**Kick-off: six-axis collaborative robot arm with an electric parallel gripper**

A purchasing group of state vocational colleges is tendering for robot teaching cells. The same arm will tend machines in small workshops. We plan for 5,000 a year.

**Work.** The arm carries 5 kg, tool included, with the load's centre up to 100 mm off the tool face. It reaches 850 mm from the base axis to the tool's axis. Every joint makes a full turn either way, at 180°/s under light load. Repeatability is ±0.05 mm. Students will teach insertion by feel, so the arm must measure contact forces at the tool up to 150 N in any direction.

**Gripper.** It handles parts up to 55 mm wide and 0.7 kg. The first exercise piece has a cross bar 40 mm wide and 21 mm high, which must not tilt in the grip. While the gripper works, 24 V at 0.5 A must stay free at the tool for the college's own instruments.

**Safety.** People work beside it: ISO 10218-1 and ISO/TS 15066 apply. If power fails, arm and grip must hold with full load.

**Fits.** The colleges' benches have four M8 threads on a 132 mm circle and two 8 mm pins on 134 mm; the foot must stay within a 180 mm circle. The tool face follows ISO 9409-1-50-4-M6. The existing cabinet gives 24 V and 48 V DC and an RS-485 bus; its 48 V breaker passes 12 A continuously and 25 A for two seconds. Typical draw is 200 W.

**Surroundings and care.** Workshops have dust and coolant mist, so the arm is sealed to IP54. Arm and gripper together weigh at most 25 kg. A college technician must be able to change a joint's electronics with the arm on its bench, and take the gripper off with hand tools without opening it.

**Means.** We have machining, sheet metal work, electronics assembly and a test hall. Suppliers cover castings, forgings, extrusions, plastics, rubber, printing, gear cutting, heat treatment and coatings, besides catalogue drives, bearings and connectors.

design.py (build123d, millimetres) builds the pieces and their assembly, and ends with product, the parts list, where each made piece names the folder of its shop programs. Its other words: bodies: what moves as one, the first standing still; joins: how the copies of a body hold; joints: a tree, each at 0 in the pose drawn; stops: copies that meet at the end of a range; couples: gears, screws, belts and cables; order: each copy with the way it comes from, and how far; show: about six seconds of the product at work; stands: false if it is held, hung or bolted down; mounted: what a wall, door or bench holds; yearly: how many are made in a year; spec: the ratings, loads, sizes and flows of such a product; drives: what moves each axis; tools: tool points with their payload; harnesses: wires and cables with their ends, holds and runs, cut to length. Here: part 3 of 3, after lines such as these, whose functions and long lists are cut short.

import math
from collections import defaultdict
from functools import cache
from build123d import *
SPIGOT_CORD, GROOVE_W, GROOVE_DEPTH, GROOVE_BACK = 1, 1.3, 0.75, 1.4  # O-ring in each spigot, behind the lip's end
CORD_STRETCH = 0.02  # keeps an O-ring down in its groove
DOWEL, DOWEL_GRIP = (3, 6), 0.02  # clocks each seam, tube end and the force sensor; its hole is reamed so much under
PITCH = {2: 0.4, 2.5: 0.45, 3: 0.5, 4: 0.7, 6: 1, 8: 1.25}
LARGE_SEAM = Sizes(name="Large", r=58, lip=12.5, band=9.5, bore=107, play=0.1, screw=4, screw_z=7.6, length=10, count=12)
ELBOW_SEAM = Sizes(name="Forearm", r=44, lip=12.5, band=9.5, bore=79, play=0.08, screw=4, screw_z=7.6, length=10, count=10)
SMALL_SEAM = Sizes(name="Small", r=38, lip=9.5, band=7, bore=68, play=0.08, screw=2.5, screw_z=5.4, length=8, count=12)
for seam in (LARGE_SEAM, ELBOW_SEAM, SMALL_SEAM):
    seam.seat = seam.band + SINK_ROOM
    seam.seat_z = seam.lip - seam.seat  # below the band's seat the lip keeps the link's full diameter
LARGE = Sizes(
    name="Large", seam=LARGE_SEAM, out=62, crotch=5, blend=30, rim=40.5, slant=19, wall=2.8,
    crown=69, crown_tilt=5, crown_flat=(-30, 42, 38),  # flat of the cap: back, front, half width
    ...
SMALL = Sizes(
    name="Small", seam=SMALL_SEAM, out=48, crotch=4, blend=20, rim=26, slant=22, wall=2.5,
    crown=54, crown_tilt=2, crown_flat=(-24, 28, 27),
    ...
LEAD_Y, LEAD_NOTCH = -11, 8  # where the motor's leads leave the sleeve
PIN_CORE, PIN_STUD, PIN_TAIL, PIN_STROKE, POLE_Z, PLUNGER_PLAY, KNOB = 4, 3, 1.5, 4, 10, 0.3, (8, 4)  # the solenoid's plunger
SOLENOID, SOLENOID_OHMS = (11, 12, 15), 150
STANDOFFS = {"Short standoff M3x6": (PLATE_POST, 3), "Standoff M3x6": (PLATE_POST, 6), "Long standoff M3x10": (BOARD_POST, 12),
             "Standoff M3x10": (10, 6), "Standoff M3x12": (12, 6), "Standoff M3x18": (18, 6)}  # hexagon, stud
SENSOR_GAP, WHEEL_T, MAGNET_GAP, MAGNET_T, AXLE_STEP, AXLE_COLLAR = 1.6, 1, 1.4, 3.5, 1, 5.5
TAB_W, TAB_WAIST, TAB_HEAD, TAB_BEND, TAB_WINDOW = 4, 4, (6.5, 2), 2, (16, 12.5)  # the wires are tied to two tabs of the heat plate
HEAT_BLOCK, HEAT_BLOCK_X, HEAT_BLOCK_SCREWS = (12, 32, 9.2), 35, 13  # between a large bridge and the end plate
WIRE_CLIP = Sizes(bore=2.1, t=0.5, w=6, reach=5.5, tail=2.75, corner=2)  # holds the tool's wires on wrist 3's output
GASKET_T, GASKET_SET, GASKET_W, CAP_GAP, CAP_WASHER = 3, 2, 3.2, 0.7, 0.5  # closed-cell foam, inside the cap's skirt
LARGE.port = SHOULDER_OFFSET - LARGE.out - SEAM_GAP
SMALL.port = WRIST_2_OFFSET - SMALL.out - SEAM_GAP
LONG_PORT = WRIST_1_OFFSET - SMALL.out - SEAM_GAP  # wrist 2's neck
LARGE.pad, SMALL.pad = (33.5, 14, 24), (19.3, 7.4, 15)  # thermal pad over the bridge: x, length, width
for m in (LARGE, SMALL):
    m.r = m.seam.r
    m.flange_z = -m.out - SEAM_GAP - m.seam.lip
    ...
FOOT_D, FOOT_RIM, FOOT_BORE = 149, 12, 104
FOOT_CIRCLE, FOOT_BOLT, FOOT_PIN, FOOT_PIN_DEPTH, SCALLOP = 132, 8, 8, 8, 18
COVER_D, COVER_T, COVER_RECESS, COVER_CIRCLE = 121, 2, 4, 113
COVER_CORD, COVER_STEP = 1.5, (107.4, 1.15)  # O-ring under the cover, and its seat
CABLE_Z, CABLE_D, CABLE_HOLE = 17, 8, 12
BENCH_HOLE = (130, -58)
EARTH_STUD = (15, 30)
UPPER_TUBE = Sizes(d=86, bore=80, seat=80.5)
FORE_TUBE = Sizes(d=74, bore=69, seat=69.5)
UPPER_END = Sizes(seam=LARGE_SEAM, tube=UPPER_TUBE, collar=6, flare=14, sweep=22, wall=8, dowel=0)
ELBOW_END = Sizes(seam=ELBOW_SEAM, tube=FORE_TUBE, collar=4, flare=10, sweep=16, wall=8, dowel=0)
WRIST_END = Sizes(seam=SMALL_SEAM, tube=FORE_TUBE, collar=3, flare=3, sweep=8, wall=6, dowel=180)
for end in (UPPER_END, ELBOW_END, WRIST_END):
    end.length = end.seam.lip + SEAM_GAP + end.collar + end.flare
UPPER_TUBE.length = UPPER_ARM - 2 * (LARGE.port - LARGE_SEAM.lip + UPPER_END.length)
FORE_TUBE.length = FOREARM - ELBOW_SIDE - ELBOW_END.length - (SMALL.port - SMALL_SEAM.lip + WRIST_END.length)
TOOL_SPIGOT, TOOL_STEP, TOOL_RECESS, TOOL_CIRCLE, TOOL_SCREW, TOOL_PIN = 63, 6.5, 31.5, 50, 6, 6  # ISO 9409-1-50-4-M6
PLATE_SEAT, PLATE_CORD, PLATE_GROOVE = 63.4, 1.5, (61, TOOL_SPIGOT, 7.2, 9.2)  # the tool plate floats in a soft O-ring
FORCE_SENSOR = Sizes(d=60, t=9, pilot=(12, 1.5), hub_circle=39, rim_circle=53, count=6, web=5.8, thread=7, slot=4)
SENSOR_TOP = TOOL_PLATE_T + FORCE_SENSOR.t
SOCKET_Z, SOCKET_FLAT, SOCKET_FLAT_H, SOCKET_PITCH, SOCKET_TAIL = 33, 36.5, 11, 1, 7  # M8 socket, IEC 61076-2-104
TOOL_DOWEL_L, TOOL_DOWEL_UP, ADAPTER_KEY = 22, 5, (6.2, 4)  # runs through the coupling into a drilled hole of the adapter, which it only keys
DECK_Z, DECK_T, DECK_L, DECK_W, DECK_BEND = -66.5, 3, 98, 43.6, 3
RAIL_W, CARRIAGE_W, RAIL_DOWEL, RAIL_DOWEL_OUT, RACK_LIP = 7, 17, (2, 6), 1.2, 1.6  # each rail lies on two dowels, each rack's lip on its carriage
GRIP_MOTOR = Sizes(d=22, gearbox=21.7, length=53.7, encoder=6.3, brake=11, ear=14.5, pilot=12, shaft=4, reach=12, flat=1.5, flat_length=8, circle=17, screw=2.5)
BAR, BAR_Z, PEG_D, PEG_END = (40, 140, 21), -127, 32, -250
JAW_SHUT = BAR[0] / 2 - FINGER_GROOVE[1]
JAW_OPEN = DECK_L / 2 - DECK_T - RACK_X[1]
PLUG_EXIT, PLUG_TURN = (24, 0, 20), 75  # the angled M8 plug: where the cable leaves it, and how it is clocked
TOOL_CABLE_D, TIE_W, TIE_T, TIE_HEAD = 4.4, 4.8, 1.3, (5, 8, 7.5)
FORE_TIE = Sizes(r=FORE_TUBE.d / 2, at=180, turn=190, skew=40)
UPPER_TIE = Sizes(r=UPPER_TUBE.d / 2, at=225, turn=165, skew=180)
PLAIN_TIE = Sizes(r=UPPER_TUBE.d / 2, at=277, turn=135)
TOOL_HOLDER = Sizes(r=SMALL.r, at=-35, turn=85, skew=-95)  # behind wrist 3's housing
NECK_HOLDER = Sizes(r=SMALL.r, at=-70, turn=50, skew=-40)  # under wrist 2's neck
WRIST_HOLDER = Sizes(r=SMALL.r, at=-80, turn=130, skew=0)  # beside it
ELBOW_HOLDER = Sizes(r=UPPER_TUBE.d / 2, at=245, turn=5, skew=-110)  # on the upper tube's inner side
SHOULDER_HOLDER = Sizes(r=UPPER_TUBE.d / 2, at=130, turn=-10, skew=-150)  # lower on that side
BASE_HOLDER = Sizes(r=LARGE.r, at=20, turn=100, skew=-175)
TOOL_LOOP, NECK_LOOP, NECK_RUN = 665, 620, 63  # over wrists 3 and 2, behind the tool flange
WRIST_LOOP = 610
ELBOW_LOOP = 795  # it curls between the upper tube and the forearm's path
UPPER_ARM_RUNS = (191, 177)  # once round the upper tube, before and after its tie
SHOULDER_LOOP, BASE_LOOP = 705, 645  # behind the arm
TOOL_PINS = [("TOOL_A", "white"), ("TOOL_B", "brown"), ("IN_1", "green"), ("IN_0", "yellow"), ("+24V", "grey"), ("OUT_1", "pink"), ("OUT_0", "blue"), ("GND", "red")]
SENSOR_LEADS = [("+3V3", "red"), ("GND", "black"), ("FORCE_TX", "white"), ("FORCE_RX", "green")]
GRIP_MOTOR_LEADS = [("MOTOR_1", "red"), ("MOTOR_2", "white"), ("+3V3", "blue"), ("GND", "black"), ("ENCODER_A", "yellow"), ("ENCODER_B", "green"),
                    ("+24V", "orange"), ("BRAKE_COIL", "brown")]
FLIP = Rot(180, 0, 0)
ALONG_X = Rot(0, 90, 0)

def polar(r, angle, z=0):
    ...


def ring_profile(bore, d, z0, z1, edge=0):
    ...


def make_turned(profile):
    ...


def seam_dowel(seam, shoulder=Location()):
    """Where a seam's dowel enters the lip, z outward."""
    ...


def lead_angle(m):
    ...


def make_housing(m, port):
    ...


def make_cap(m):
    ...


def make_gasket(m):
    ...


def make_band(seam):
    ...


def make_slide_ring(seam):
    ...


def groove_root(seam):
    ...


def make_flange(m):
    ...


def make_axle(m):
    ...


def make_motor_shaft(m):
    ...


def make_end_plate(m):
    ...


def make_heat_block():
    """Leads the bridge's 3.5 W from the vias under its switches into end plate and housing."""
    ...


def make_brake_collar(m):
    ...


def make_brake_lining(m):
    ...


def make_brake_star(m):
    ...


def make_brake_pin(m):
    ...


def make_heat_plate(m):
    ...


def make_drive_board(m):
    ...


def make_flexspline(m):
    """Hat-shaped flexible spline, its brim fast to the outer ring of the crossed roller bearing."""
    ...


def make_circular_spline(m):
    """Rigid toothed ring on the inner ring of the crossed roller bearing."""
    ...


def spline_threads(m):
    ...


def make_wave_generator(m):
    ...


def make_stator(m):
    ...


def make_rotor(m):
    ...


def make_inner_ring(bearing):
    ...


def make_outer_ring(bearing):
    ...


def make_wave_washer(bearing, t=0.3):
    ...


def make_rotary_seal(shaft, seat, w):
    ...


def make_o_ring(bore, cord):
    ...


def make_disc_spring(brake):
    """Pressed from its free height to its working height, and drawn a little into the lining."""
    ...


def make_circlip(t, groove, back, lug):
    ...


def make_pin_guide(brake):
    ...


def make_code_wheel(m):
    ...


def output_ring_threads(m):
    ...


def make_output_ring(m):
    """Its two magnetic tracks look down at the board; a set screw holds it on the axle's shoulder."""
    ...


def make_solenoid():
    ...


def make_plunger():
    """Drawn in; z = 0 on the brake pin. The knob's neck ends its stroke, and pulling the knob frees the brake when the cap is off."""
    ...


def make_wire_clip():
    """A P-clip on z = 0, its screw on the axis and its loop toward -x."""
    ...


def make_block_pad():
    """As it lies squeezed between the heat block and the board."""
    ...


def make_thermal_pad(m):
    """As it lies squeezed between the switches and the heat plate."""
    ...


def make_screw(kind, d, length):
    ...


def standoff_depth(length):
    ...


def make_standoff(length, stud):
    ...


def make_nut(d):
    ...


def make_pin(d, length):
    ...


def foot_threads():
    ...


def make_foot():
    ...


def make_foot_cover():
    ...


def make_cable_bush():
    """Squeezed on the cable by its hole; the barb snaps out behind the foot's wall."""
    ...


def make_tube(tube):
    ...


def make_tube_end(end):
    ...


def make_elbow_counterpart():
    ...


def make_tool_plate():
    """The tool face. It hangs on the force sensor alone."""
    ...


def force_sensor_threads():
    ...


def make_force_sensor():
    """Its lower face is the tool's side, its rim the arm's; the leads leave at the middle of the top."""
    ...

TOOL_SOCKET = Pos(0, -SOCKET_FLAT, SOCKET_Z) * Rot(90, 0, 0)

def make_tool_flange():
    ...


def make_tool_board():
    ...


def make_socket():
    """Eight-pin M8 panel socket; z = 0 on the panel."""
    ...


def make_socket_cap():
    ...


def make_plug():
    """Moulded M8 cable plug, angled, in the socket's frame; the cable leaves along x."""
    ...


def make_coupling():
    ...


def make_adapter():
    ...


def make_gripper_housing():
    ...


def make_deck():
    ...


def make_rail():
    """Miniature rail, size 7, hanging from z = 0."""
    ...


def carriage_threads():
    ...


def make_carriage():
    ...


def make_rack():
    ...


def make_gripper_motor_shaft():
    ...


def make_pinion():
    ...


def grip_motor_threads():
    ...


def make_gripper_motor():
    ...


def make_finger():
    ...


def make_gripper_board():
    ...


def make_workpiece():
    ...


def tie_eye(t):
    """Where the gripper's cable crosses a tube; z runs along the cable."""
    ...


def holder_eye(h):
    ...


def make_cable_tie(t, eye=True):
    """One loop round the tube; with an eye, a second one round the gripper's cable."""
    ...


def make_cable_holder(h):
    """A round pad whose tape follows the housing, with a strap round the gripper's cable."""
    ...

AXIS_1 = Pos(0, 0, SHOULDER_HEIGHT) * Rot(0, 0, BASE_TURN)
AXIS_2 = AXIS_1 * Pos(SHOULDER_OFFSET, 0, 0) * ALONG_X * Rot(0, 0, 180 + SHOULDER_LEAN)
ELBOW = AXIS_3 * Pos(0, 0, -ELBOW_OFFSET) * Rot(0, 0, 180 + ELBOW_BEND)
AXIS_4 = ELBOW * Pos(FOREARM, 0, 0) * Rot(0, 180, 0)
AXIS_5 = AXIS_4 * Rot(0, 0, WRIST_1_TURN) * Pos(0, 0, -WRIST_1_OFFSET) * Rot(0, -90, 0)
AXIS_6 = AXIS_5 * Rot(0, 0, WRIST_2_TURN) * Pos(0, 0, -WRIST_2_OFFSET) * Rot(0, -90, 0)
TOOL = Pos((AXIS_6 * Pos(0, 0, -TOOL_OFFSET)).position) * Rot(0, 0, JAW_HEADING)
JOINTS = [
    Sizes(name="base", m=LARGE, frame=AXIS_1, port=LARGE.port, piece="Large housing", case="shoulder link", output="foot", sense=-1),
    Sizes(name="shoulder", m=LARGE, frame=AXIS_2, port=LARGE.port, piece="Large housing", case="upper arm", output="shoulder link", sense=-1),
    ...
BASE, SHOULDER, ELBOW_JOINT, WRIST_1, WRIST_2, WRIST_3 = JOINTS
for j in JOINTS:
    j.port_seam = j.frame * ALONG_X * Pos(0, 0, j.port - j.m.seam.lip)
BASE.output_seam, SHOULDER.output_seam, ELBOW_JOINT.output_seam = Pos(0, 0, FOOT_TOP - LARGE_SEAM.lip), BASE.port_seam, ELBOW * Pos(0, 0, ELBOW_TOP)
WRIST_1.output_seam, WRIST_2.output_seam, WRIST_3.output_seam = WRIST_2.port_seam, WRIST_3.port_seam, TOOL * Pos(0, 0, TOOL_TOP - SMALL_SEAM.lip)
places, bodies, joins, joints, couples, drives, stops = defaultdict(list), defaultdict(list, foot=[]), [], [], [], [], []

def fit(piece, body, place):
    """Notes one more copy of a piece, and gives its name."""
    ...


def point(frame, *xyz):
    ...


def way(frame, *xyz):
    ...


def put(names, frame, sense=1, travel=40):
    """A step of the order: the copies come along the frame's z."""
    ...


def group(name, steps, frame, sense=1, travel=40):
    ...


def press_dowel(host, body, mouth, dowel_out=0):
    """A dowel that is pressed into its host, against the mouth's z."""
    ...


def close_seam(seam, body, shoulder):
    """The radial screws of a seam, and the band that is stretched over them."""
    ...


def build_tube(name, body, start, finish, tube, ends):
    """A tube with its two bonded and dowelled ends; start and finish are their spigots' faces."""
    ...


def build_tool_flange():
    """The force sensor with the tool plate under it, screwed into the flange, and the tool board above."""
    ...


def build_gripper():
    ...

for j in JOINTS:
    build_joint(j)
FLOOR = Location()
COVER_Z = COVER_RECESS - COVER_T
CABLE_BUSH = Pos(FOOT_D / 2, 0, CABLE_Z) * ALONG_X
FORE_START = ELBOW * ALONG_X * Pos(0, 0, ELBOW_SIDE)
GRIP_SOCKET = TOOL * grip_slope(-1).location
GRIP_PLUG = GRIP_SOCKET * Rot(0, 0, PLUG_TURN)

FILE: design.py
for h, link_axis in [(FORE_TIE, ELBOW * ALONG_X), (UPPER_TIE, AXIS_2 * ALONG_X), (PLAIN_TIE, AXIS_2 * ALONG_X),
                     (TOOL_HOLDER, AXIS_6), (NECK_HOLDER, AXIS_4), (WRIST_HOLDER, AXIS_4),
                     (ELBOW_HOLDER, AXIS_2 * ALONG_X), (SHOULDER_HOLDER, AXIS_2 * ALONG_X), (BASE_HOLDER, AXIS_1)]:
    h.place = link_axis * Pos(0, 0, h.at) * Rot(0, 0, h.turn)

order = [
    *group("foot", [
        {"put": [fit("Foot", "foot", FLOOR)]}, press_dowel("Foot-1", "foot", seam_dowel(LARGE_SEAM, BASE.output_seam)), put(fit("Cable bush", "foot", CABLE_BUSH), CABLE_BUSH),
        put(fit("Cover O-ring", "foot", Pos(0, 0, COVER_RECESS + COVER_STEP[1] / 2)), FLOOR, -1),
        *group("foot cover", [{"put": [fit("Foot cover", "foot", Pos(0, 0, COVER_Z))]}, put(fit("Earth stud", "foot", Pos(*EARTH_STUD, COVER_Z)), FLOOR, -1)], FLOOR, -1),
        put([fit("Button screw M3x8", "foot", Pos(x, y, COVER_Z) * FLIP) for (x, y, _), *_ in foot_threads()], FLOOR, -1)], FLOOR),
    put(fit("Nut M4", "foot", Pos(*EARTH_STUD, COVER_RECESS + 0.8)), FLOOR, 1, 110),
    *group("base joint", BASE.steps, AXIS_1), *close_seam(LARGE_SEAM, "foot", BASE.output_seam),
    *group("shoulder joint", SHOULDER.steps, AXIS_2), *close_seam(LARGE_SEAM, "shoulder link", BASE.port_seam),
    *build_tube("Upper arm tube", "upper arm", SHOULDER.port_seam, ELBOW_JOINT.port_seam, UPPER_TUBE, [("Upper arm tube end", UPPER_END)] * 2),
    *close_seam(LARGE_SEAM, "upper arm", SHOULDER.port_seam),
    *group("elbow joint", ELBOW_JOINT.steps, SHOULDER.port_seam), *close_seam(LARGE_SEAM, "upper arm", ELBOW_JOINT.port_seam),
    *group("elbow counterpart", [{"put": [fit("Elbow counterpart", "forearm", ELBOW)]},
                                 press_dowel("Elbow counterpart-1", "forearm", seam_dowel(LARGE_SEAM, ELBOW_JOINT.output_seam)),
                                 press_dowel("Elbow counterpart-1", "forearm", seam_dowel(ELBOW_SEAM, FORE_START))], ELBOW, -1),
    *close_seam(LARGE_SEAM, "forearm", ELBOW_JOINT.output_seam),
    *build_tube("Forearm tube", "forearm", FORE_START, WRIST_1.port_seam, FORE_TUBE, [("Forearm elbow end", ELBOW_END), ("Forearm wrist end", WRIST_END)]),
    *close_seam(ELBOW_SEAM, "forearm", FORE_START),
    *group("wrist 1 joint", WRIST_1.steps, FORE_START), *close_seam(SMALL_SEAM, "forearm", WRIST_1.port_seam),
    *group("wrist 2 joint", WRIST_2.steps, AXIS_4, -1), *close_seam(SMALL_SEAM, "wrist 1 link", WRIST_2.port_seam),
    *group("wrist 3 joint", WRIST_3.steps, AXIS_5, -1), *close_seam(SMALL_SEAM, "wrist 2 link", WRIST_3.port_seam),
    *build_tool_flange(),
    *close_seam(SMALL_SEAM, "tool", WRIST_3.output_seam),
    *[step for j in JOINTS for step in j.cap_steps],
    *build_gripper(),
    put(fit("M8 socket cap", "tool", TOOL * TOOL_SOCKET), TOOL * TOOL_SOCKET), put(fit("M8 plug", "tool", GRIP_PLUG), GRIP_PLUG),
    {"put": [fit("Upper arm cable tie", "upper arm", UPPER_TIE.place), fit("Plain cable tie", "upper arm", PLAIN_TIE.place),
             fit("Forearm cable tie", "forearm", FORE_TIE.place)], "in_place": "tied"},
    put(fit("Tool cable holder", WRIST_3.case, TOOL_HOLDER.place), TOOL_HOLDER.place * ALONG_X),
    put(fit("Neck cable holder", WRIST_2.case, NECK_HOLDER.place), NECK_HOLDER.place * ALONG_X),
    put(fit("Wrist cable holder", WRIST_2.case, WRIST_HOLDER.place), WRIST_HOLDER.place * ALONG_X),
    put(fit("Elbow cable holder", "upper arm", ELBOW_HOLDER.place), ELBOW_HOLDER.place * ALONG_X),
    put(fit("Shoulder cable holder", "upper arm", SHOULDER_HOLDER.place), SHOULDER_HOLDER.place * ALONG_X),
    put(fit("Base cable holder", BASE.case, BASE_HOLDER.place), BASE_HOLDER.place * ALONG_X),
    put(fit("Workpiece", "tool", TOOL), TOOL * Rot(90, 0, 0), 1, 120)]
joins += [["Cable bush-1", "Foot-1", "press"], ["Earth stud-1", "Foot cover-1", "press"],
          ["Upper arm cable tie-1", "Upper arm tube-1", "tie"], ["Plain cable tie-1", "Upper arm tube-1", "tie"], ["Forearm cable tie-1", "Forearm tube-1", "tie"],
          ["Tool cable holder-1", WRIST_3.housing, "glue"], ["Neck cable holder-1", WRIST_2.housing, "glue"], ["Wrist cable holder-1", WRIST_2.housing, "glue"],
          ["Elbow cable holder-1", "Upper arm tube-1", "glue"], ["Shoulder cable holder-1", "Upper arm tube-1", "glue"], ["Base cable holder-1", BASE.housing, "glue"]]


# ================================================================== wiring
# Rails: 48 V from the cabinet's 600 W supply: 4 A as a rule; its electronic breaker allows 12 A without end and 25 A for two seconds.
#   A large joint takes 11.6 A at its rated torque and speed. Shoulder, elbow and wrists take 17 A for the second in which they lift the full payload.
#   Up to the elbow that breaker guards the chain: 1.5 mm2 and AWG16, on XT30 plugs (15 A, 30 A at peak) that each board joins by its planes.
#   Where the wires get thinner they leave by a board's outlet J6, behind its slow fuse F1: from the elbow 5 A (AWG22, Micro-Fit; the wrists
#   and the tool take 3.3 A at most without end), from wrist 3 1.6 A (AWG26, EH and PH; the tool takes 0.5 A).
#   The cabinet's stop button brakes the arm by its motors, its contactors cut the 48 V, and every brake pin then falls.
#   Each drive board makes its own 12 V, 0.6 A (gate drivers), 5 V (output encoder) and 3.3 V (controller, rotor encoder).
#   Its brake solenoid hangs on the 48 V: a pulse of 0.1 s, 0.32 A, pulls the pin in, and a quarter duty holds it.
#   The tool board makes 24 V, 0.6 A for the tool socket, and 3.3 V. The gripper has 24 V, 1 A from the cabinet by the outside cable.
# Each motor: three half bridges on its drive board, by its own three leads to J5 (MR30, 15 A; on the wrists Micro-Fit, 5 A). Each brake: Q7 of that board, soldered at J7.
#   U3 to U5 amplify the voltage over each half bridge's shunt for the controller.
# Each joint's encoders: U1 under the axle's magnet ring (output) and U2 over the code wheel (rotor). Commands: RS-485, a twisted pair beside the 48 V.
# Force sensor: 3.3 V and a serial line, by its four leads to J3 of the tool board.
# Gripper motor (12 V, 0.45 A), its encoder and its brake (24 V): bridge, controller and Q1 of the gripper board, by the motor's eight leads to J2.
def hold(copy, frame, *xyz):
    return {"by": copy, "at": point(frame, *xyz), "along": way(frame, 0, 0, 1)}


def twisted(*via):
    return {"via": list(via), "cover": "twisted"}


def drive_side(j, side, tag):
    """Power and bus plug on a drive board, and their runs to the tie over the axle or the side port."""
    m, tie_x = j.m, j.m.tie_x[side == "port"]
    refs = {"axle": ("J1", "J2"), "port": ("J3", "J4"), "outlet": ("J6", "J2")}[side]
    ends = {f"{tag} {name}": {"board": j.board, "ref": ref, "keyed": "like sockets of a board lie on the same nets, so a swap does no harm"} for ref, name in zip(refs, ("power", "bus"))}
    runs = []
    for (name, end), length in zip(ends.items(), m.tails[side]):
        x, y, _ = polar(m.socket_r, m.sockets[end["ref"]])
        runs.append(twisted(name, length, point(j.frame, (x + tie_x) / 2, y / 2, m.loop_z), tag))
    return ends, {tag: {"tie": j.heat_plate, "at": point(j.frame, tie_x, 0, m.heat_top + TAB_BEND + TAB_WAIST / 2), "along": way(j.frame, 0, 0, 1)}}, runs


def drive_pins(tag, size):
    """Plus, minus and the bus pair at a drive board. The AWG16 wires end in an XT30, whose plus is pin 2."""
    plus, minus = (2, 1) if size == "AWG16" else (1, 2)
    return f"{tag} power.{plus}", f"{tag} power.{minus}", f"{tag} bus.1", f"{tag} bus.2"


def four_wires(size, amps, start=None, end=None, fused=False):
    start, end = start or drive_pins("near", size), end or drive_pins("far", size)
    kinds = [("+48V_FUSED>" * fused + "+48V", size, "red", amps), ("GND", size, "black", amps), ("BUS_A", "AWG26", "white", 0.1), ("BUS_B", "AWG26", "blue", 0.1)]
    return [[net, a, b, f"{gauge} PTFE flex {colour}", load] for (net, gauge, colour, load), a, b in zip(kinds, start, end)]


def inner_way(j, side):
    """From a tie to where the wires leave the joint."""
    m = j.m
    onward = [(51, 12, 14), (53, 10, 0), (60, 2, 0)] if j is BASE else [(m.r + 4, 0, 3)]  # a bow gives the shoulder's wires more length to twist in
    corners = [(m.wire_x + 1, 0, m.plate_z + 3), *onward] if side == "port" else [(0, 0, m.board_z), (0, 0, m.flange_z)]
    return [point(j.frame, *corner) for corner in corners]


def link_harness(near, near_side, far, far_side, length, size, amps, between=()):
    (ends, holds, runs), (more_ends, more_holds, more_runs) = drive_side(near, near_side, "near"), drive_side(far, far_side, "far")
    trunk = twisted("near", length, *inner_way(near, near_side), *between, *inner_way(far, far_side)[::-1], "far")
    return {"name": f"{near.name} to {far.name}", "after": f"@{far.name} joint", "ends": ends | more_ends, "holds": holds | more_holds,
            "runs": [*runs, trunk, *more_runs], "wires": four_wires(size, amps, fused=near_side == "outlet")}


def motor_leads(j):
    m, outward = j.m, j.frame * Rot(0, 0, lead_angle(j.m))
    x, y, _ = polar(m.socket_r, m.sockets["J5"])
    return {"name": f"{j.name} motor leads", "after": j.stator,
            "ends": {"motor": {"on": j.stator, "by": "lead", "at": point(outward, m.motor.d / 2 - m.motor.rim, 0, m.lead_z), "out": way(outward, 1, 0, 0),
                               "row": way(outward, 0, 1, 0), "pitch": 1.8}, "drive": {"board": j.board, "ref": "J5", "after": f"@{j.name} heat plate"}},
            "runs": [["motor", m.tails["motor"], point(j.frame, m.wire_x + 1, LEAD_Y, m.board_z), point(j.frame, (x + m.wire_x) / 2 - 2, (y + LEAD_Y) / 2 + 3, m.loop_z), "drive"]],
            "wires": [[f"MOTOR_{phase}", f"motor.{k}", f"drive.{k}", f"{m.leads[0]} PTFE flex {colour}", m.leads[1]]
                      for k, (phase, colour) in enumerate(zip("UVW", ("yellow", "green", "blue")), 1)]}


def base_cable():
    ends, holds, runs = drive_side(BASE, "axle", "far")
    cores = [("+48V", "red", 12), ("GND", "black", 12), ("BUS_A", "white 0.14 mm2", 0.1), ("BUS_B", "blue 0.14 mm2", 0.1), ("PE", "green-yellow", 0)]
    return {"name": "base cable", "after": "@base joint",
            "ends": ends | {"cabinet": {"by": "open", "at": [*BENCH_HOLE, 0], "out": [0, 0.8, 0.6]}, "jacket": {"by": "strip", "at": [45, 0, CABLE_Z], "along": [-1, 0, 0]},
                            "earth": {"on": "Earth stud-1", "by": "ring M4", "at": [*EARTH_STUD, COVER_RECESS], "out": [0, -1, 0], "after": "@foot"}},
            "holds": holds | {"bush": hold("Cable bush-1", CABLE_BUSH, 0, 0, -3.5)},
            "runs": [["cabinet", 98, [118, -17, 16], "bush", 26, "jacket"], twisted("jacket", 225, [6, 0, 45], *inner_way(BASE, "axle")[::-1], "far"), ["jacket", 45, "earth"], *runs],
            "cables": [{"kind": "5x1.5 screened cable", "d": CABLE_D, "from": "cabinet", "to": "jacket",
                        "cores": [[net, str(k), str(k), colour, amps] for k, (net, colour, amps) in enumerate(cores, 1)]}],
            "wires": four_wires("AWG16", 12, [f"jacket.{k}" for k in range(1, 5)]) + [["PE", "jacket.5", "earth.1", "AWG16 PTFE flex green-yellow"]]}


def tool_harness():
    """It twists between the tie and the clip; the loop beyond lets the tool flange be drawn off and unplugged."""
    ends, holds, runs = drive_side(WRIST_3, "outlet", "near")
    eye = WRIST_3.clip * Pos(-WIRE_CLIP.reach, 0, WIRE_CLIP.bore / 2 + WIRE_CLIP.t) * Rot(90, 0, 0)
    to_clip, loop = ([point(TOOL, *corner) for corner in corners] for corners in ([(0, 0, 50), (4, -5, 43), (14, -6, 44)], [(2, 17, 42), (-13, 11, 42), (-6, -6, 41)]))
    return {"name": "wrist 3 to tool", "after": "@wrist 3 joint", "ends": ends | {"tool": {"board": "Tool board-1", "ref": "J1"}},
            "holds": holds | {"clip": hold("Wire clip-1", eye, 0, 0, 0)}, "runs": [*runs, twisted("near", 122, *to_clip, "clip", 80, *loop, "tool")],
            "wires": four_wires("AWG26", 0.5, end=[f"tool.{k}" for k in range(1, 5)], fused=True)}


def unit_leads(name, after, unit, frame, board, ref, length, corners, wires, **plug):
    """The leads that a bought unit comes with; they leave along the frame's z."""
    return {"name": name, "after": after, "runs": [["unit", length, *[point(TOOL, *corner) for corner in corners], "board"]],
            "ends": {"unit": {"on": unit, "by": "lead", "at": point(frame, 0, 0, 0), "out": way(frame, 0, 0, 1), "pitch": 0.8}, "board": {"board": board, "ref": ref, **plug}},
            "wires": [[net, f"unit.{k}", f"board.{k}", f"AWG28 {colour}", 0.6] for k, (net, colour) in enumerate(wires, 1)]}


GRIPPER_PINS = (5, 8, 1, 2)
harnesses = [
    *[motor_leads(j) for j in JOINTS], base_cable(),
    link_harness(BASE, "port", SHOULDER, "axle", 190, "AWG16", 12),
    link_harness(SHOULDER, "port", ELBOW_JOINT, "port", 395, "AWG16", 12),
    link_harness(ELBOW_JOINT, "outlet", WRIST_1, "port", 565, "AWG22", 3.3, [point(ELBOW, 15, 0, 15), point(FORE_START, 0, 0, 30)]),
    link_harness(WRIST_1, "axle", WRIST_2, "port", 172, "AWG22", 2.2),
    link_harness(WRIST_2, "axle", WRIST_3, "port", 144, "AWG22", 1.2),
    tool_harness(),
    unit_leads("tool socket leads", "M8 socket-1", "M8 socket-1", TOOL * TOOL_SOCKET * Pos(0, 0, -SOCKET_TAIL) * FLIP, "Tool board-1", "J2", 25, [(0, -22, 38)],
               TOOL_PINS, fitted_in_place=True),
    unit_leads("force sensor leads", "Tool board-1", "Force sensor-1", TOOL * Pos(0, 0, SENSOR_TOP), "Tool board-1", "J3", 36, [(0, 0, 34), (5, 0, 42)], SENSOR_LEADS),
    unit_leads("gripper motor leads", "Gripper board-1", "Gripper motor-1", TOOL * Pos(1.5 - GRIP_MOTOR.ear, 0, DECK_Z + GRIP_MOTOR.length) * FLIP,
               "Gripper board-1", "J2", 44, [], GRIP_MOTOR_LEADS),
    unit_leads("gripper socket leads", "M8 socket-2", "M8 socket-2", GRIP_SOCKET * Pos(0, 0, -SOCKET_TAIL) * FLIP, "Gripper board-1", "J1", 65, [(-25, 9, -42), (-26, 16, -42), (-35, 13, -45)],
               [TOOL_PINS[k - 1] for k in GRIPPER_PINS], fitted_in_place=True),

    {"name": "gripper cable",  # outside the arm, with a loop over each joint; it runs on through the bench to the cabinet
     "ends": {"gripper": {"on": "M8 socket-2", "drawn": "M8 plug-1", "by": "M8 8", "at": point(GRIP_PLUG, *PLUG_EXIT), "out": way(GRIP_PLUG, 0, 0, 1), "exit": way(GRIP_PLUG, 1, 0, 0)},
              "cabinet": {"by": "open", "at": [BENCH_HOLE[0] + 10, BENCH_HOLE[1], 0], "out": [-0.47, 0.46, 0.75]}},
     "holds": {"tool": hold("Tool cable holder-1", TOOL_HOLDER.place * holder_eye(TOOL_HOLDER), 0, 0, 0),
               "neck": hold("Neck cable holder-1", NECK_HOLDER.place * holder_eye(NECK_HOLDER), 0, 0, 0),
               "wrist": hold("Wrist cable holder-1", WRIST_HOLDER.place * holder_eye(WRIST_HOLDER), 0, 0, 0),
               "forearm": hold("Forearm cable tie-1", FORE_TIE.place * tie_eye(FORE_TIE), 0, 0, 0),
               "elbow": hold("Elbow cable holder-1", ELBOW_HOLDER.place * holder_eye(ELBOW_HOLDER), 0, 0, 0),
               "upper arm": hold("Upper arm cable tie-1", UPPER_TIE.place * tie_eye(UPPER_TIE), 0, 0, 0),
               "shoulder": hold("Shoulder cable holder-1", SHOULDER_HOLDER.place * holder_eye(SHOULDER_HOLDER), 0, 0, 0),
               "base": hold("Base cable holder-1", BASE_HOLDER.place * holder_eye(BASE_HOLDER), 0, 0, 0)},
     "runs": [["gripper", TOOL_LOOP, [-485, -430, 185], [-490, -350, 200], [-505, -305, 265], [-515, -305, 345], [-515, -355, 410], [-515, -430, 440], [-505, -505, 415],
               "tool", NECK_LOOP, [-495, -515, 260], [-495, -465, 205], [-485, -395, 175], [-465, -325, 195], [-435, -290, 250], [-410, -305, 320], [-400, -365, 365],
               "neck", NECK_RUN, [-415, -460, 332],
               "wrist", WRIST_LOOP, [-495, -525, 365], [-540, -545, 425], [-550, -525, 495], [-520, -480, 545], [-470, -425, 550], [-415, -385, 530], [-360, -350, 490],
               "forearm", ELBOW_LOOP, [-225, -270, 395], [-155, -225, 345], [-75, -175, 320], [5, -125, 350], [35, -110, 435], [-20, -150, 495], [-85, -190, 445],
               "elbow", UPPER_ARM_RUNS[0], [-34, -147, 356], [14, -158, 371], [29, -210, 357],
               "upper arm", UPPER_ARM_RUNS[1], [-21, -228, 308], [-35, -193, 284], [-26, -148, 271],
               "shoulder", SHOULDER_LOOP, [80, -65, 270], [140, -5, 260], [180, 70, 235], [175, 150, 210], [120, 210, 190], [35, 200, 180], [0, 125, 185],
               "base", BASE_LOOP, [115, 10, 185], [190, 15, 200], [245, 70, 190], [235, 130, 145], [180, 135, 95], [130, 80, 70], [115, 5, 50], "cabinet"]],
     "cables": [{"kind": "4x0.14 screened robot cable", "d": TOOL_CABLE_D, "from": "gripper", "to": "cabinet",
                 "cores": [[TOOL_PINS[k - 1][0], str(k), str(k), TOOL_PINS[k - 1][1], 0.6] for k in GRIPPER_PINS]}]}]


def copies(piece, shape):
    return [place * shape for place in places[piece]]


if __name__ == "__main__":
    assembly = Compound(children=[
        *copies("Foot", make_foot()),  # Foot
        *copies("Foot cover", make_foot_cover()),  # Foot cover
        *copies("Cable bush", make_cable_bush()),  # Cable bush
        *copies("Earth stud", make_pin(4, 10)),  # Earth stud
        *copies("Large housing", make_housing(LARGE, LARGE.port)),  # Large housing
        *copies("Small housing", make_housing(SMALL, SMALL.port)),  # Small housing
        *copies("Long small housing", make_housing(SMALL, LONG_PORT)),  # Long small housing
        *copies("Large cap", make_cap(LARGE)),  # Large cap
        *copies("Large cap gasket", make_gasket(LARGE)),  # Large cap gasket
        *copies("Large output flange", make_flange(LARGE)),  # Large output flange
        *copies("Large hollow axle", make_axle(LARGE)),  # Large hollow axle
        *copies("Large motor shaft", make_motor_shaft(LARGE)),  # Large motor shaft
        *copies("Large end plate", make_end_plate(LARGE)),  # Large end plate
        *copies("Large brake collar", make_brake_collar(LARGE)),  # Large brake collar
        *copies("Large brake star", make_brake_star(LARGE)),  # Large brake star
        *copies("Large heat plate", make_heat_plate(LARGE)),  # Large heat plate
        *copies("Large drive board", make_drive_board(LARGE)),  # Large drive board
        *copies("Large flexspline", make_flexspline(LARGE)),  # Large flexspline
        *copies("Large circular spline", make_circular_spline(LARGE)),  # Large circular spline
        *copies("Large wave generator", make_wave_generator(LARGE)),  # Large wave generator
        *copies("Large stator", make_stator(LARGE)),  # Large stator
        *copies("Large rotor", make_rotor(LARGE)),  # Large rotor
        *copies("Large rotary seal", make_rotary_seal(*LARGE.seal)),  # Large rotary seal
        *copies("Large shaft seal", make_rotary_seal(*LARGE.nose_seal)),  # Large shaft seal
        *copies("Large brake lining", make_brake_lining(LARGE)),  # Large brake lining
        *copies("Large brake spring", make_disc_spring(LARGE.brake)),  # Large brake spring
        *copies("Large brake circlip", make_circlip(*LARGE.brake.clip)),  # Large brake circlip
        *copies("Large brake pin", make_brake_pin(LARGE)),  # Large brake pin
        *copies("Large pin guide", make_pin_guide(LARGE.brake)),  # Large pin guide
        *copies("Large code wheel", make_code_wheel(LARGE)),  # Large code wheel
        *copies("Large output encoder ring", make_output_ring(LARGE)),  # Large output encoder ring
        *copies("Large thermal pad", make_thermal_pad(LARGE)),  # Large thermal pad
        *copies("Large bearing inner ring", make_inner_ring(LARGE.bearing)),  # Large bearing inner ring
        *copies("Large bearing outer ring", make_outer_ring(LARGE.bearing)),  # Large bearing outer ring
        *copies("Large wave washer", make_wave_washer(LARGE.bearing)),  # Large wave washer
        *copies("Large slide ring", make_slide_ring(LARGE_SEAM)),  # Large slide ring
        *copies("Large seam band", make_band(LARGE_SEAM)),  # Large seam band
        *copies("Small cap", make_cap(SMALL)),  # Small cap
        *copies("Small cap gasket", make_gasket(SMALL)),  # Small cap gasket
        *copies("Small output flange", make_flange(SMALL)),  # Small output flange
        *copies("Small hollow axle", make_axle(SMALL)),  # Small hollow axle
        *copies("Small motor shaft", make_motor_shaft(SMALL)),  # Small motor shaft
        *copies("Small end plate", make_end_plate(SMALL)),  # Small end plate
        *copies("Small brake collar", make_brake_collar(SMALL)),  # Small brake collar
        *copies("Small brake star", make_brake_star(SMALL)),  # Small brake star
        *copies("Small heat plate", make_heat_plate(SMALL)),  # Small heat plate
        *copies("Small drive board", make_drive_board(SMALL)),  # Small drive board
        *copies("Small flexspline", make_flexspline(SMALL)),  # Small flexspline
        *copies("Small circular spline", make_circular_spline(SMALL)),  # Small circular spline
        *copies("Small wave generator", make_wave_generator(SMALL)),  # Small wave generator
        *copies("Small stator", make_stator(SMALL)),  # Small stator
        *copies("Small rotor", make_rotor(SMALL)),  # Small rotor
        *copies("Small rotary seal", make_rotary_seal(*SMALL.seal)),  # Small rotary seal
        *copies("Small shaft seal", make_rotary_seal(*SMALL.nose_seal)),  # Small shaft seal
        *copies("Small brake lining", make_brake_lining(SMALL)),  # Small brake lining
        *copies("Small brake spring", make_disc_spring(SMALL.brake)),  # Small brake spring
        *copies("Small brake circlip", make_circlip(*SMALL.brake.clip)),  # Small brake circlip
        *copies("Small brake pin", make_brake_pin(SMALL)),  # Small brake pin
        *copies("Small pin guide", make_pin_guide(SMALL.brake)),  # Small pin guide
        *copies("Small code wheel", make_code_wheel(SMALL)),  # Small code wheel
        *copies("Small output encoder ring", make_output_ring(SMALL)),  # Small output encoder ring
        *copies("Small thermal pad", make_thermal_pad(SMALL)),  # Small thermal pad
        *copies("Small bearing inner ring", make_inner_ring(SMALL.bearing)),  # Small bearing inner ring
        *copies("Small bearing outer ring", make_outer_ring(SMALL.bearing)),  # Small bearing outer ring
        *copies("Small wave washer", make_wave_washer(SMALL.bearing)),  # Small wave washer
        *copies("Small slide ring", make_slide_ring(SMALL_SEAM)),  # Small slide ring
        *copies("Small seam band", make_band(SMALL_SEAM)),  # Small seam band
        *copies("Brake solenoid", make_solenoid()),  # Brake solenoid
        *copies("Large spigot O-ring", make_o_ring(groove_root(LARGE_SEAM), SPIGOT_CORD)),  # Large spigot O-ring
        *copies("Forearm spigot O-ring", make_o_ring(groove_root(ELBOW_SEAM), SPIGOT_CORD)),  # Forearm spigot O-ring
        *copies("Small spigot O-ring", make_o_ring(groove_root(SMALL_SEAM), SPIGOT_CORD)),  # Small spigot O-ring
        *copies("Cover O-ring", make_o_ring(FOOT_BORE, COVER_CORD)),  # Cover O-ring
        *copies("Solenoid plunger", make_plunger()),  # Solenoid plunger
        *copies("Heat block", make_heat_block()),  # Heat block
        *copies("Heat block pad", make_block_pad()),  # Heat block pad
        *copies("Wire clip", make_wire_clip()),  # Wire clip
        *copies("Upper arm tube", make_tube(UPPER_TUBE)),  # Upper arm tube
        *copies("Upper arm tube end", make_tube_end(UPPER_END)),  # Upper arm tube end
        *copies("Elbow counterpart", make_elbow_counterpart()),  # Elbow counterpart
        *copies("Forearm seam band", make_band(ELBOW_SEAM)),  # Forearm seam band
        *copies("Forearm tube", make_tube(FORE_TUBE)),  # Forearm tube
        *copies("Forearm elbow end", make_tube_end(ELBOW_END)),  # Forearm elbow end
        *copies("Forearm wrist end", make_tube_end(WRIST_END)),  # Forearm wrist end
        *copies("Tool flange", make_tool_flange()),  # Tool flange
        *copies("Tool plate", make_tool_plate()),  # Tool plate
        *copies("Tool plate O-ring", make_o_ring(PLATE_GROOVE[0], PLATE_CORD)),  # Tool plate O-ring
        *copies("Force sensor", make_force_sensor()),  # Force sensor
        *copies("Tool board", make_tool_board()),  # Tool board
        *copies("M8 socket", make_socket()),  # M8 socket
        *copies("M8 socket cap", make_socket_cap()),  # M8 socket cap
        *copies("M8 plug", make_plug()),  # M8 plug
        *copies("Tool dowel", make_pin(TOOL_PIN, TOOL_DOWEL_L)),  # Tool dowel
        *copies("Dowel 3x6", make_pin(*DOWEL)),  # Dowel 3x6
        *copies("Rail dowel", make_pin(*RAIL_DOWEL)),  # Rail dowel
        *copies("Gripper coupling", make_coupling()),  # Gripper coupling
        *copies("Gripper adapter", make_adapter()),  # Gripper adapter
        *copies("Gripper housing", make_gripper_housing()),  # Gripper housing
        *copies("Gripper deck", make_deck()),  # Gripper deck
        *copies("Gripper board", make_gripper_board()),  # Gripper board
        *copies("Gripper motor", make_gripper_motor()),  # Gripper motor
        *copies("Gripper motor shaft", make_gripper_motor_shaft()),  # Gripper motor shaft
        *copies("Pinion", make_pinion()),  # Pinion
        *copies("Jaw rail", make_rail()),  # Jaw rail
        *copies("Jaw carriage", make_carriage()),  # Jaw carriage
        *copies("Jaw rack", make_rack()),  # Jaw rack
        *copies("Finger", make_finger()),  # Finger
        *copies("Workpiece", make_workpiece()),  # Workpiece
        *copies("Upper arm cable tie", make_cable_tie(UPPER_TIE)),  # Upper arm cable tie
        *copies("Plain cable tie", make_cable_tie(PLAIN_TIE, eye=False)),  # Plain cable tie
        *copies("Forearm cable tie", make_cable_tie(FORE_TIE)),  # Forearm cable tie
        *copies("Tool cable holder", make_cable_holder(TOOL_HOLDER)),  # Tool cable holder
        *copies("Neck cable holder", make_cable_holder(NECK_HOLDER)),  # Neck cable holder
        *copies("Wrist cable holder", make_cable_holder(WRIST_HOLDER)),  # Wrist cable holder
        *copies("Elbow cable holder", make_cable_holder(ELBOW_HOLDER)),  # Elbow cable holder
        *copies("Shoulder cable holder", make_cable_holder(SHOULDER_HOLDER)),  # Shoulder cable holder
        *copies("Base cable holder", make_cable_holder(BASE_HOLDER)),  # Base cable holder
        *copies("Seam screw M2.5x8", make_screw("ISO10642", 2.5, 8)),  # Seam screw M2.5x8
        *copies("Seam screw M4x10", make_screw("ISO10642", 4, 10)),  # Seam screw M4x10
        *copies("Countersunk screw M3x16", make_screw("ISO10642", 3, 16)),  # Countersunk screw M3x16
        *copies("Countersunk screw M4x16", make_screw("ISO10642", 4, 16)),  # Countersunk screw M4x16
        *copies("Set screw M2x6", make_screw("ISO4026", 2, 6)),  # Set screw M2x6
        *copies("Button screw M3x5", make_screw("ISO7380", 3, 5)),  # Button screw M3x5
        *copies("Button screw M3x8", make_screw("ISO7380", 3, 8)),  # Button screw M3x8
        *copies("Cap screw M2x5", make_screw("ISO4762", 2, 5)),  # Cap screw M2x5
        *copies("Cap screw M2.5x6", make_screw("ISO4762", 2.5, 6)),  # Cap screw M2.5x6
        *copies("Cap screw M2x8", make_screw("ISO4762", 2, 8)),  # Cap screw M2x8
        *copies("Cap screw M3x10", make_screw("ISO4762", 3, 10)),  # Cap screw M3x10
        *copies("Cap screw M3x12", make_screw("ISO4762", 3, 12)),  # Cap screw M3x12
        *copies("Cap screw M3x14", make_screw("ISO4762", 3, 14)),  # Cap screw M3x14
        *copies("Cap screw M3x20", make_screw("ISO4762", 3, 20)),  # Cap screw M3x20
        *copies("Cap screw M3x25", make_screw("ISO4762", 3, 25)),  # Cap screw M3x25
        *copies("Cap screw M4x10", make_screw("ISO4762", 4, 10)),  # Cap screw M4x10
        *copies("Cap screw M4x30", make_screw("ISO4762", 4, 30)),  # Cap screw M4x30
        *copies("Cap screw M6x16", make_screw("ISO4762", 6, 16)),  # Cap screw M6x16
        *copies("Short standoff M3x6", make_standoff(*STANDOFFS["Short standoff M3x6"])),  # Short standoff M3x6
        *copies("Standoff M3x6", make_standoff(*STANDOFFS["Standoff M3x6"])),  # Standoff M3x6
        *copies("Standoff M3x10", make_standoff(*STANDOFFS["Standoff M3x10"])),  # Standoff M3x10
        *copies("Standoff M3x12", make_standoff(*STANDOFFS["Standoff M3x12"])),  # Standoff M3x12
        *copies("Standoff M3x18", make_standoff(*STANDOFFS["Standoff M3x18"])),  # Standoff M3x18
        *copies("Long standoff M3x10", make_standoff(*STANDOFFS["Long standoff M3x10"])),  # Long standoff M3x10
        *copies("Nut M3", make_nut(3)),  # Nut M3
        *copies("Nut M4", make_nut(4)),  # Nut M4
        *copies("Socket nut", make_nut(8)),  # Socket nut
        *copies("Sealing washer M3", make_turned(ring_profile(3.2, 7, 0, CAP_WASHER))),  # Sealing washer M3
    ])


# ================================================================== pieces
WROUGHT, DIE_CAST, SHEET = "aluminium 6061-T6", "aluminium A380", "aluminium 5052-H32"
BRIGHT, GREY, BLUE = "anodised aluminium", "#8b8884 paint", "#a3d4ec plastic"
CABLE_HOLDER = ("stick-on cable holder, 16 across, with a 4.8 strap, nylon on acrylic foam tape", "pa66", "black plastic", 0.5)


def made(name, material, finish):
    return {name: {"folder": name.lower().replace(" ", "_"), "material": material, "finish": finish}}


def bought(name, what, material, finish, grams, **more):
    return {name: {"bought": what, "material": material, "finish": finish, "grams": grams, **more}}


def thread(start, direction, d, depth, male=False, pitch=None):
    return {"male": male, "d": d, "pitch": pitch or PITCH[d], "from": list(start), "to": [s + w * depth for s, w in zip(start, direction)]}


def module_pieces(m):
    n, gear, motor, brake, size = m.name, m.gear, m.motor, m.brake, m.r / SMALL.r
    reducer = "strain wave reducer, high-torque hat type with crossed roller bearing, size {}, 200 and 202 teeth, {} N m on average, {} at peak".format(gear.size, *gear.torque)
    servo = f"frameless torque motor {motor.d} x {motor.stack}, bore {motor.hub}, 48 V, {motor.torque} N m at {motor.amps} A"
    return (
        made(f"{n} housing", DIE_CAST, GREY) | made(f"{n} cap", "PP", BLUE) | made(f"{n} cap gasket", "foam", "black rubber")
        | made(f"{n} seam band", "rubber NBR", "black rubber") | made(f"{n} slide ring", "PTFE", "white plastic")
        | made(f"{n} output flange", "aluminium 7075-T6", BRIGHT) | made(f"{n} hollow axle", "stainless steel 303", "stainless steel")
        | made(f"{n} motor shaft", "alloy steel 42CrMo4", "bright steel") | made(f"{n} end plate", WROUGHT, "aluminium")
        | made(f"{n} brake collar", "free-cutting steel 11SMnPb30", "blackened steel") | made(f"{n} brake star", "steel C45", "blackened steel")
        | made(f"{n} brake lining", "phosphor bronze", "bronze") | made(f"{n} brake pin", "alloy steel 42CrMo4", "blackened steel")
        | made(f"{n} heat plate", SHEET, "aluminium") | made(f"{n} drive board", "FR4", "green")
        | bought(f"{n} flexspline", reducer, "alloy steel", "grey steel", gear.grams[0])
        | bought(f"{n} circular spline", reducer, "alloy steel", "bright steel", gear.grams[1], threads=[thread(*t) for t in spline_threads(m)])
        | bought(f"{n} wave generator", reducer, "bearing steel", "bright steel", gear.grams[2])
        | bought(f"{n} stator", servo, "laminated silicon steel and copper", "copper", motor.grams[0])
        | bought(f"{n} rotor", servo, "steel with neodymium magnets", "nickel", motor.grams[1])
        | {f"{n} bearing {ring} ring": {"bought": f"BEARING {m.bearing.name}"} for ring in ("inner", "outer")}
        | bought(f"{n} brake spring", "disc spring {} x {} x {}, {} N at a height of {}, free {}".format(brake.d, brake.seat + 0.4, brake.spring[0], brake.newtons, *brake.spring[1:]),
                 "spring steel", "blackened steel", round(0.8 * size ** 3, 1), flexible=True)
        | bought(f"{n} brake circlip", f"shaft circlip DIN 471 {brake.seat} x {brake.clip[0]}", "spring steel", "blackened steel", round(1.4 * size ** 2, 1), flexible=True)
        | bought(f"{n} pin guide", "hardened press-fit bush DIN 179, {} x {} x {}".format(brake.stem, *brake.guide), "hardened steel", "bright steel", round(1.65 * size ** 2, 1))
        | bought(f"{n} wave washer", f"wave spring washer for bearing {m.bearing.name}, 40 N", "spring steel", "steel", round(0.4 * size, 1), flexible=True)
        | bought(f"{n} rotary seal", "thin-section rotary shaft seal {} x {} x {}, nbr".format(*m.seal), "rubber NBR", "black rubber", round(4 * size ** 2))
        | bought(f"{n} shaft seal", "thin-section rotary shaft seal {} x {} x {}, nbr".format(*m.nose_seal), "rubber NBR", "black rubber", round(1.3 * size, 1))
        | bought(f"{n} code wheel", f"reflective encoder code wheel {m.wheel_d}, bore {brake.seat}", "aluminium", "aluminium", round(0.8 * size ** 2, 1))
        | bought(f"{n} output encoder ring", f"absolute encoder magnet ring {m.magnet_d}, bore {m.axle[0] - AXLE_STEP}, axial nonius tracks of 32 and 31 pole pairs, 18 bit",
                 "aluminium and bonded ferrite", "aluminium", round(6 * size ** 0.5, 1), threads=[thread(*t) for t in output_ring_threads(m)])
        | bought(f"{n} thermal pad", "self-adhesive thermal gap pad {1} x {2} x 6".format(*m.pad), "silicone", "grey rubber", round(1.6 * size ** 2, 1)))


def stretched_ring(name, root, cord):
    """Drawn as it sits on the root of its groove."""
    bore = round(root * (1 - CORD_STRETCH))
    return bought(name, f"O-ring {bore} x {cord}, nbr, stretched to {root}", "rubber NBR", "black rubber", round(0.003 * bore * cord ** 2, 1))


STANDARDS = {"Seam screw": "ISO10642", "Countersunk screw": "ISO10642", "Set screw": "ISO4026", "Button screw": "ISO7380", "Cap screw": "ISO4762", "Nut": "ISO4032"}
BRAKE_UNIT = f"board-mounted pull solenoid {SOLENOID_OHMS} ohm, stroke 4, 48 V at 10% duty, 1.5 W always on, with return spring and hand knob"
GEAR_MOTOR = "planetary gear motor 22 mm, 12 V, 90 rpm, 0.25 N m, encoder, spring-applied holding brake 24 V"
GUIDE = "profile rail and carriage miniature 7, long, 70 long, 1.37 kN"
pieces = (
    module_pieces(LARGE) | module_pieces(SMALL) | made("Long small housing", DIE_CAST, GREY) | made("Elbow counterpart", "aluminium A356", GREY)
    | made("Foot", WROUGHT, BRIGHT) | made("Foot cover", SHEET, "aluminium") | made("Forearm seam band", "rubber NBR", "black rubber")
    | made("Upper arm tube", WROUGHT, BRIGHT) | made("Upper arm tube end", WROUGHT, BRIGHT) | made("Forearm tube", WROUGHT, BRIGHT)
    | made("Forearm elbow end", WROUGHT, BRIGHT) | made("Forearm wrist end", WROUGHT, BRIGHT) | made("Tool flange", WROUGHT, BRIGHT)
    | made("Tool plate", WROUGHT, BRIGHT) | made("Gripper coupling", WROUGHT, BRIGHT) | made("Heat block", "aluminium 6063-T6", "aluminium")
    | made("Tool board", "FR4", "green") | made("Gripper board", "FR4", "green") | made("Gripper adapter", WROUGHT, "#161616 anodised")
    | made("Gripper housing", DIE_CAST, "aluminium") | made("Gripper deck", "steel DC01", "zinc steel")
    | made("Jaw rack", "steel C45", "blackened steel") | made("Pinion", "steel C45", "blackened steel") | made("Finger", "PETG", "#7fe05a plastic")
    | bought("Brake solenoid", BRAKE_UNIT, "steel and copper", "#2a55b0 plastic", 9)
    | bought("Heat block pad", "self-adhesive thermal gap pad {} x {} x 1".format(*HEAT_BLOCK), "silicone", "grey rubber", 0.9)
    | bought("Wire clip", "coated steel P-clip for a 2 mm bundle, M3", "steel", "steel", 0.5)
    | bought("Force sensor", f"six-axis force and torque sensor {FORCE_SENSOR.d} x {FORCE_SENSOR.t}, sealed, 200 N, 10 N m, fivefold overload, 3.3 V, serial output, with leads",
             "aluminium", "aluminium", 60, threads=[thread(*t) for t in force_sensor_threads()])
    | bought("Solenoid plunger", BRAKE_UNIT, "steel", "steel", 1.5, threads=[thread((0, 0, 0), (0, 0, -1), 2, PIN_STUD, True)])
    | bought("Gripper motor", GEAR_MOTOR, "steel", "steel", 90, threads=[thread(*t) for t in grip_motor_threads()])
    | bought("Gripper motor shaft", GEAR_MOTOR, "steel", "bright steel", 2)
    | bought("Jaw rail", GUIDE, "bearing steel", "bright steel", 15)
    | bought("Jaw carriage", GUIDE, "bearing steel", "bright steel", 15, threads=[thread(*t) for t in carriage_threads()])
    | bought("M8 socket", "circular connector M8, 8 pins, panel, with leads, 30 V, 1.5 A", "nickel-plated brass", "nickel", 5,
             threads=[thread((0, 0, 0), (0, 0, -1), 8, SOCKET_TAIL, True, SOCKET_PITCH), thread((0, 0, 2), (0, 0, 1), 8, 7, True, SOCKET_PITCH)])
    | bought("M8 plug", "circular cable plug M8, 8 pins, angled, 30 V, 1.5 A", "polyurethane and brass", "black plastic", 8,
             threads=[thread((0, 0, 3), (0, 0, 1), 8, 6, False, SOCKET_PITCH)])
    | bought("M8 socket cap", "screw cap for an M8 panel connector, IP67", "nickel-plated brass", "nickel", 2.3, threads=[thread((0, 0, 3), (0, 0, 1), 8, 6, False, SOCKET_PITCH)])
    | bought("Cable bush", f"strain relief bush for {CABLE_D} mm cable", "rubber", "black rubber", 2)
    | bought("Upper arm cable tie", "double-loop cable tie 4.8 x 370, nylon, 220 N", "pa66", "#dfe8e4 plastic", 2.5, flexible=True)
    | bought("Plain cable tie", "cable tie 4.8 x 300, nylon, 220 N", "pa66", "white plastic", 2, flexible=True)
    | bought("Forearm cable tie", "double-loop cable tie 4.8 x 300, nylon, 220 N", "pa66", "white plastic", 2, flexible=True)
    | bought("Tool cable holder", *CABLE_HOLDER) | bought("Neck cable holder", *CABLE_HOLDER) | bought("Wrist cable holder", *CABLE_HOLDER)
    | bought("Elbow cable holder", *CABLE_HOLDER) | bought("Shoulder cable holder", *CABLE_HOLDER) | bought("Base cable holder", *CABLE_HOLDER)
    | bought("Workpiece", "peg with cross bar", "plywood", "#1d1a1a paint", 130, prop=True)
    | {name: {"bought": f"{STANDARDS[kind]} {size}"} for name in places for kind, _, size in [name.rpartition(" ")] if kind in STANDARDS}
    | stretched_ring("Tool plate O-ring", PLATE_GROOVE[0], PLATE_CORD)
    | {"Cover O-ring": {"bought": f"ORING {FOOT_BORE}x{COVER_CORD}"}, "Sealing washer M3": {"bought": "NYLON M3"}, "Socket nut": {"bought": "ISO4035 M8x1"}}
    | {"Earth stud": {"bought": "STUD M4x10"}, "Tool dowel": {"bought": f"ISO2338 {TOOL_PIN}x{TOOL_DOWEL_L}"}}
    | {"Dowel 3x6": {"bought": "ISO2338 {}x{}".format(*DOWEL)}, "Rail dowel": {"bought": "ISO2338 {}x{}".format(*RAIL_DOWEL)}})
for seam in (LARGE_SEAM, ELBOW_SEAM, SMALL_SEAM):
    pieces |= stretched_ring(f"{seam.name} spigot O-ring", groove_root(seam), SPIGOT_CORD)
for name, (length, stud) in STANDOFFS.items():
    pieces |= bought(name, f"male-female hexagon standoff M3 x {length} + {stud}, 5.5 across flats, steel", "steel", "nickel", round(0.2 * length + 0.3, 1),
                     threads=[thread((0, 0, 0), (0, 0, -1), 3, stud, True), thread((0, 0, length), (0, 0, -1), 3, standoff_depth(length))])

product = {
    "name": "Six-axis collaborative robot arm with parallel gripper",
    "yearly": 5000,
    "pieces": pieces,
    "bodies": bodies,
    "joins": joins,
    "joints": joints,
    "stops": stops,
    "couples": couples,
    "drives": drives,
    "tools": [{"on": "Tool plate-1", "at": point(TOOL, 0, 0, 0), "payload_kg": 5},  # the arm's rating: tool included, its centre up to 100 off the face
              {"on": "Gripper housing-1", "at": point(TOOL, 0, 0, BAR_Z - BAR[2] / 2), "payload_kg": 0.7}],  # the gripper's: 25 N a jaw, friction 0.3, a margin of two
    "order": order,
    "harnesses": harnesses,
    "stands": False,
    "mounted": ["Foot-1"],  # the bench's own four M8 bolts are left out
    "spec": {"grams": 21500,  # the arm's 20.6 kg, and an estimated 0.9 kg of gripper
             "volts": 48, "watts": 200, "ip": 54,  # of the arm alone: the gripper is open below
             "mates": [["Tool plate-1", f"PCD {TOOL_CIRCLE}"], ["Foot-1", f"PCD {FOOT_CIRCLE}"]],
             "work": [{"drive": "pinion", "by": "motor", "out": "front jaw", "travel": JAW_SHUT + JAW_OPEN, "newtons": 25, "rated": 250}]},
    "show": [
        {"move": {"shoulder": -22, "elbow": -8, "wrist 1": -30}, "seconds": 1},
        {"move": {"base": 60, "wrist 2": 45, "wrist 3": -180}, "seconds": 1.3},
        {"move": {"base": 30, "shoulder": -20, "elbow": 20, "wrist 1": 0, "wrist 2": 0, "wrist 3": 180}, "seconds": 2},
        {"move": {"base": 0, "shoulder": -8, "elbow": 0, "wrist 1": -8, "wrist 3": 0}, "seconds": 1.1},
        {"move": {"shoulder": 0, "wrist 1": 0}, "seconds": 0.6},
        {"move": {"pinion": -170}, "seconds": 0.5}],
}
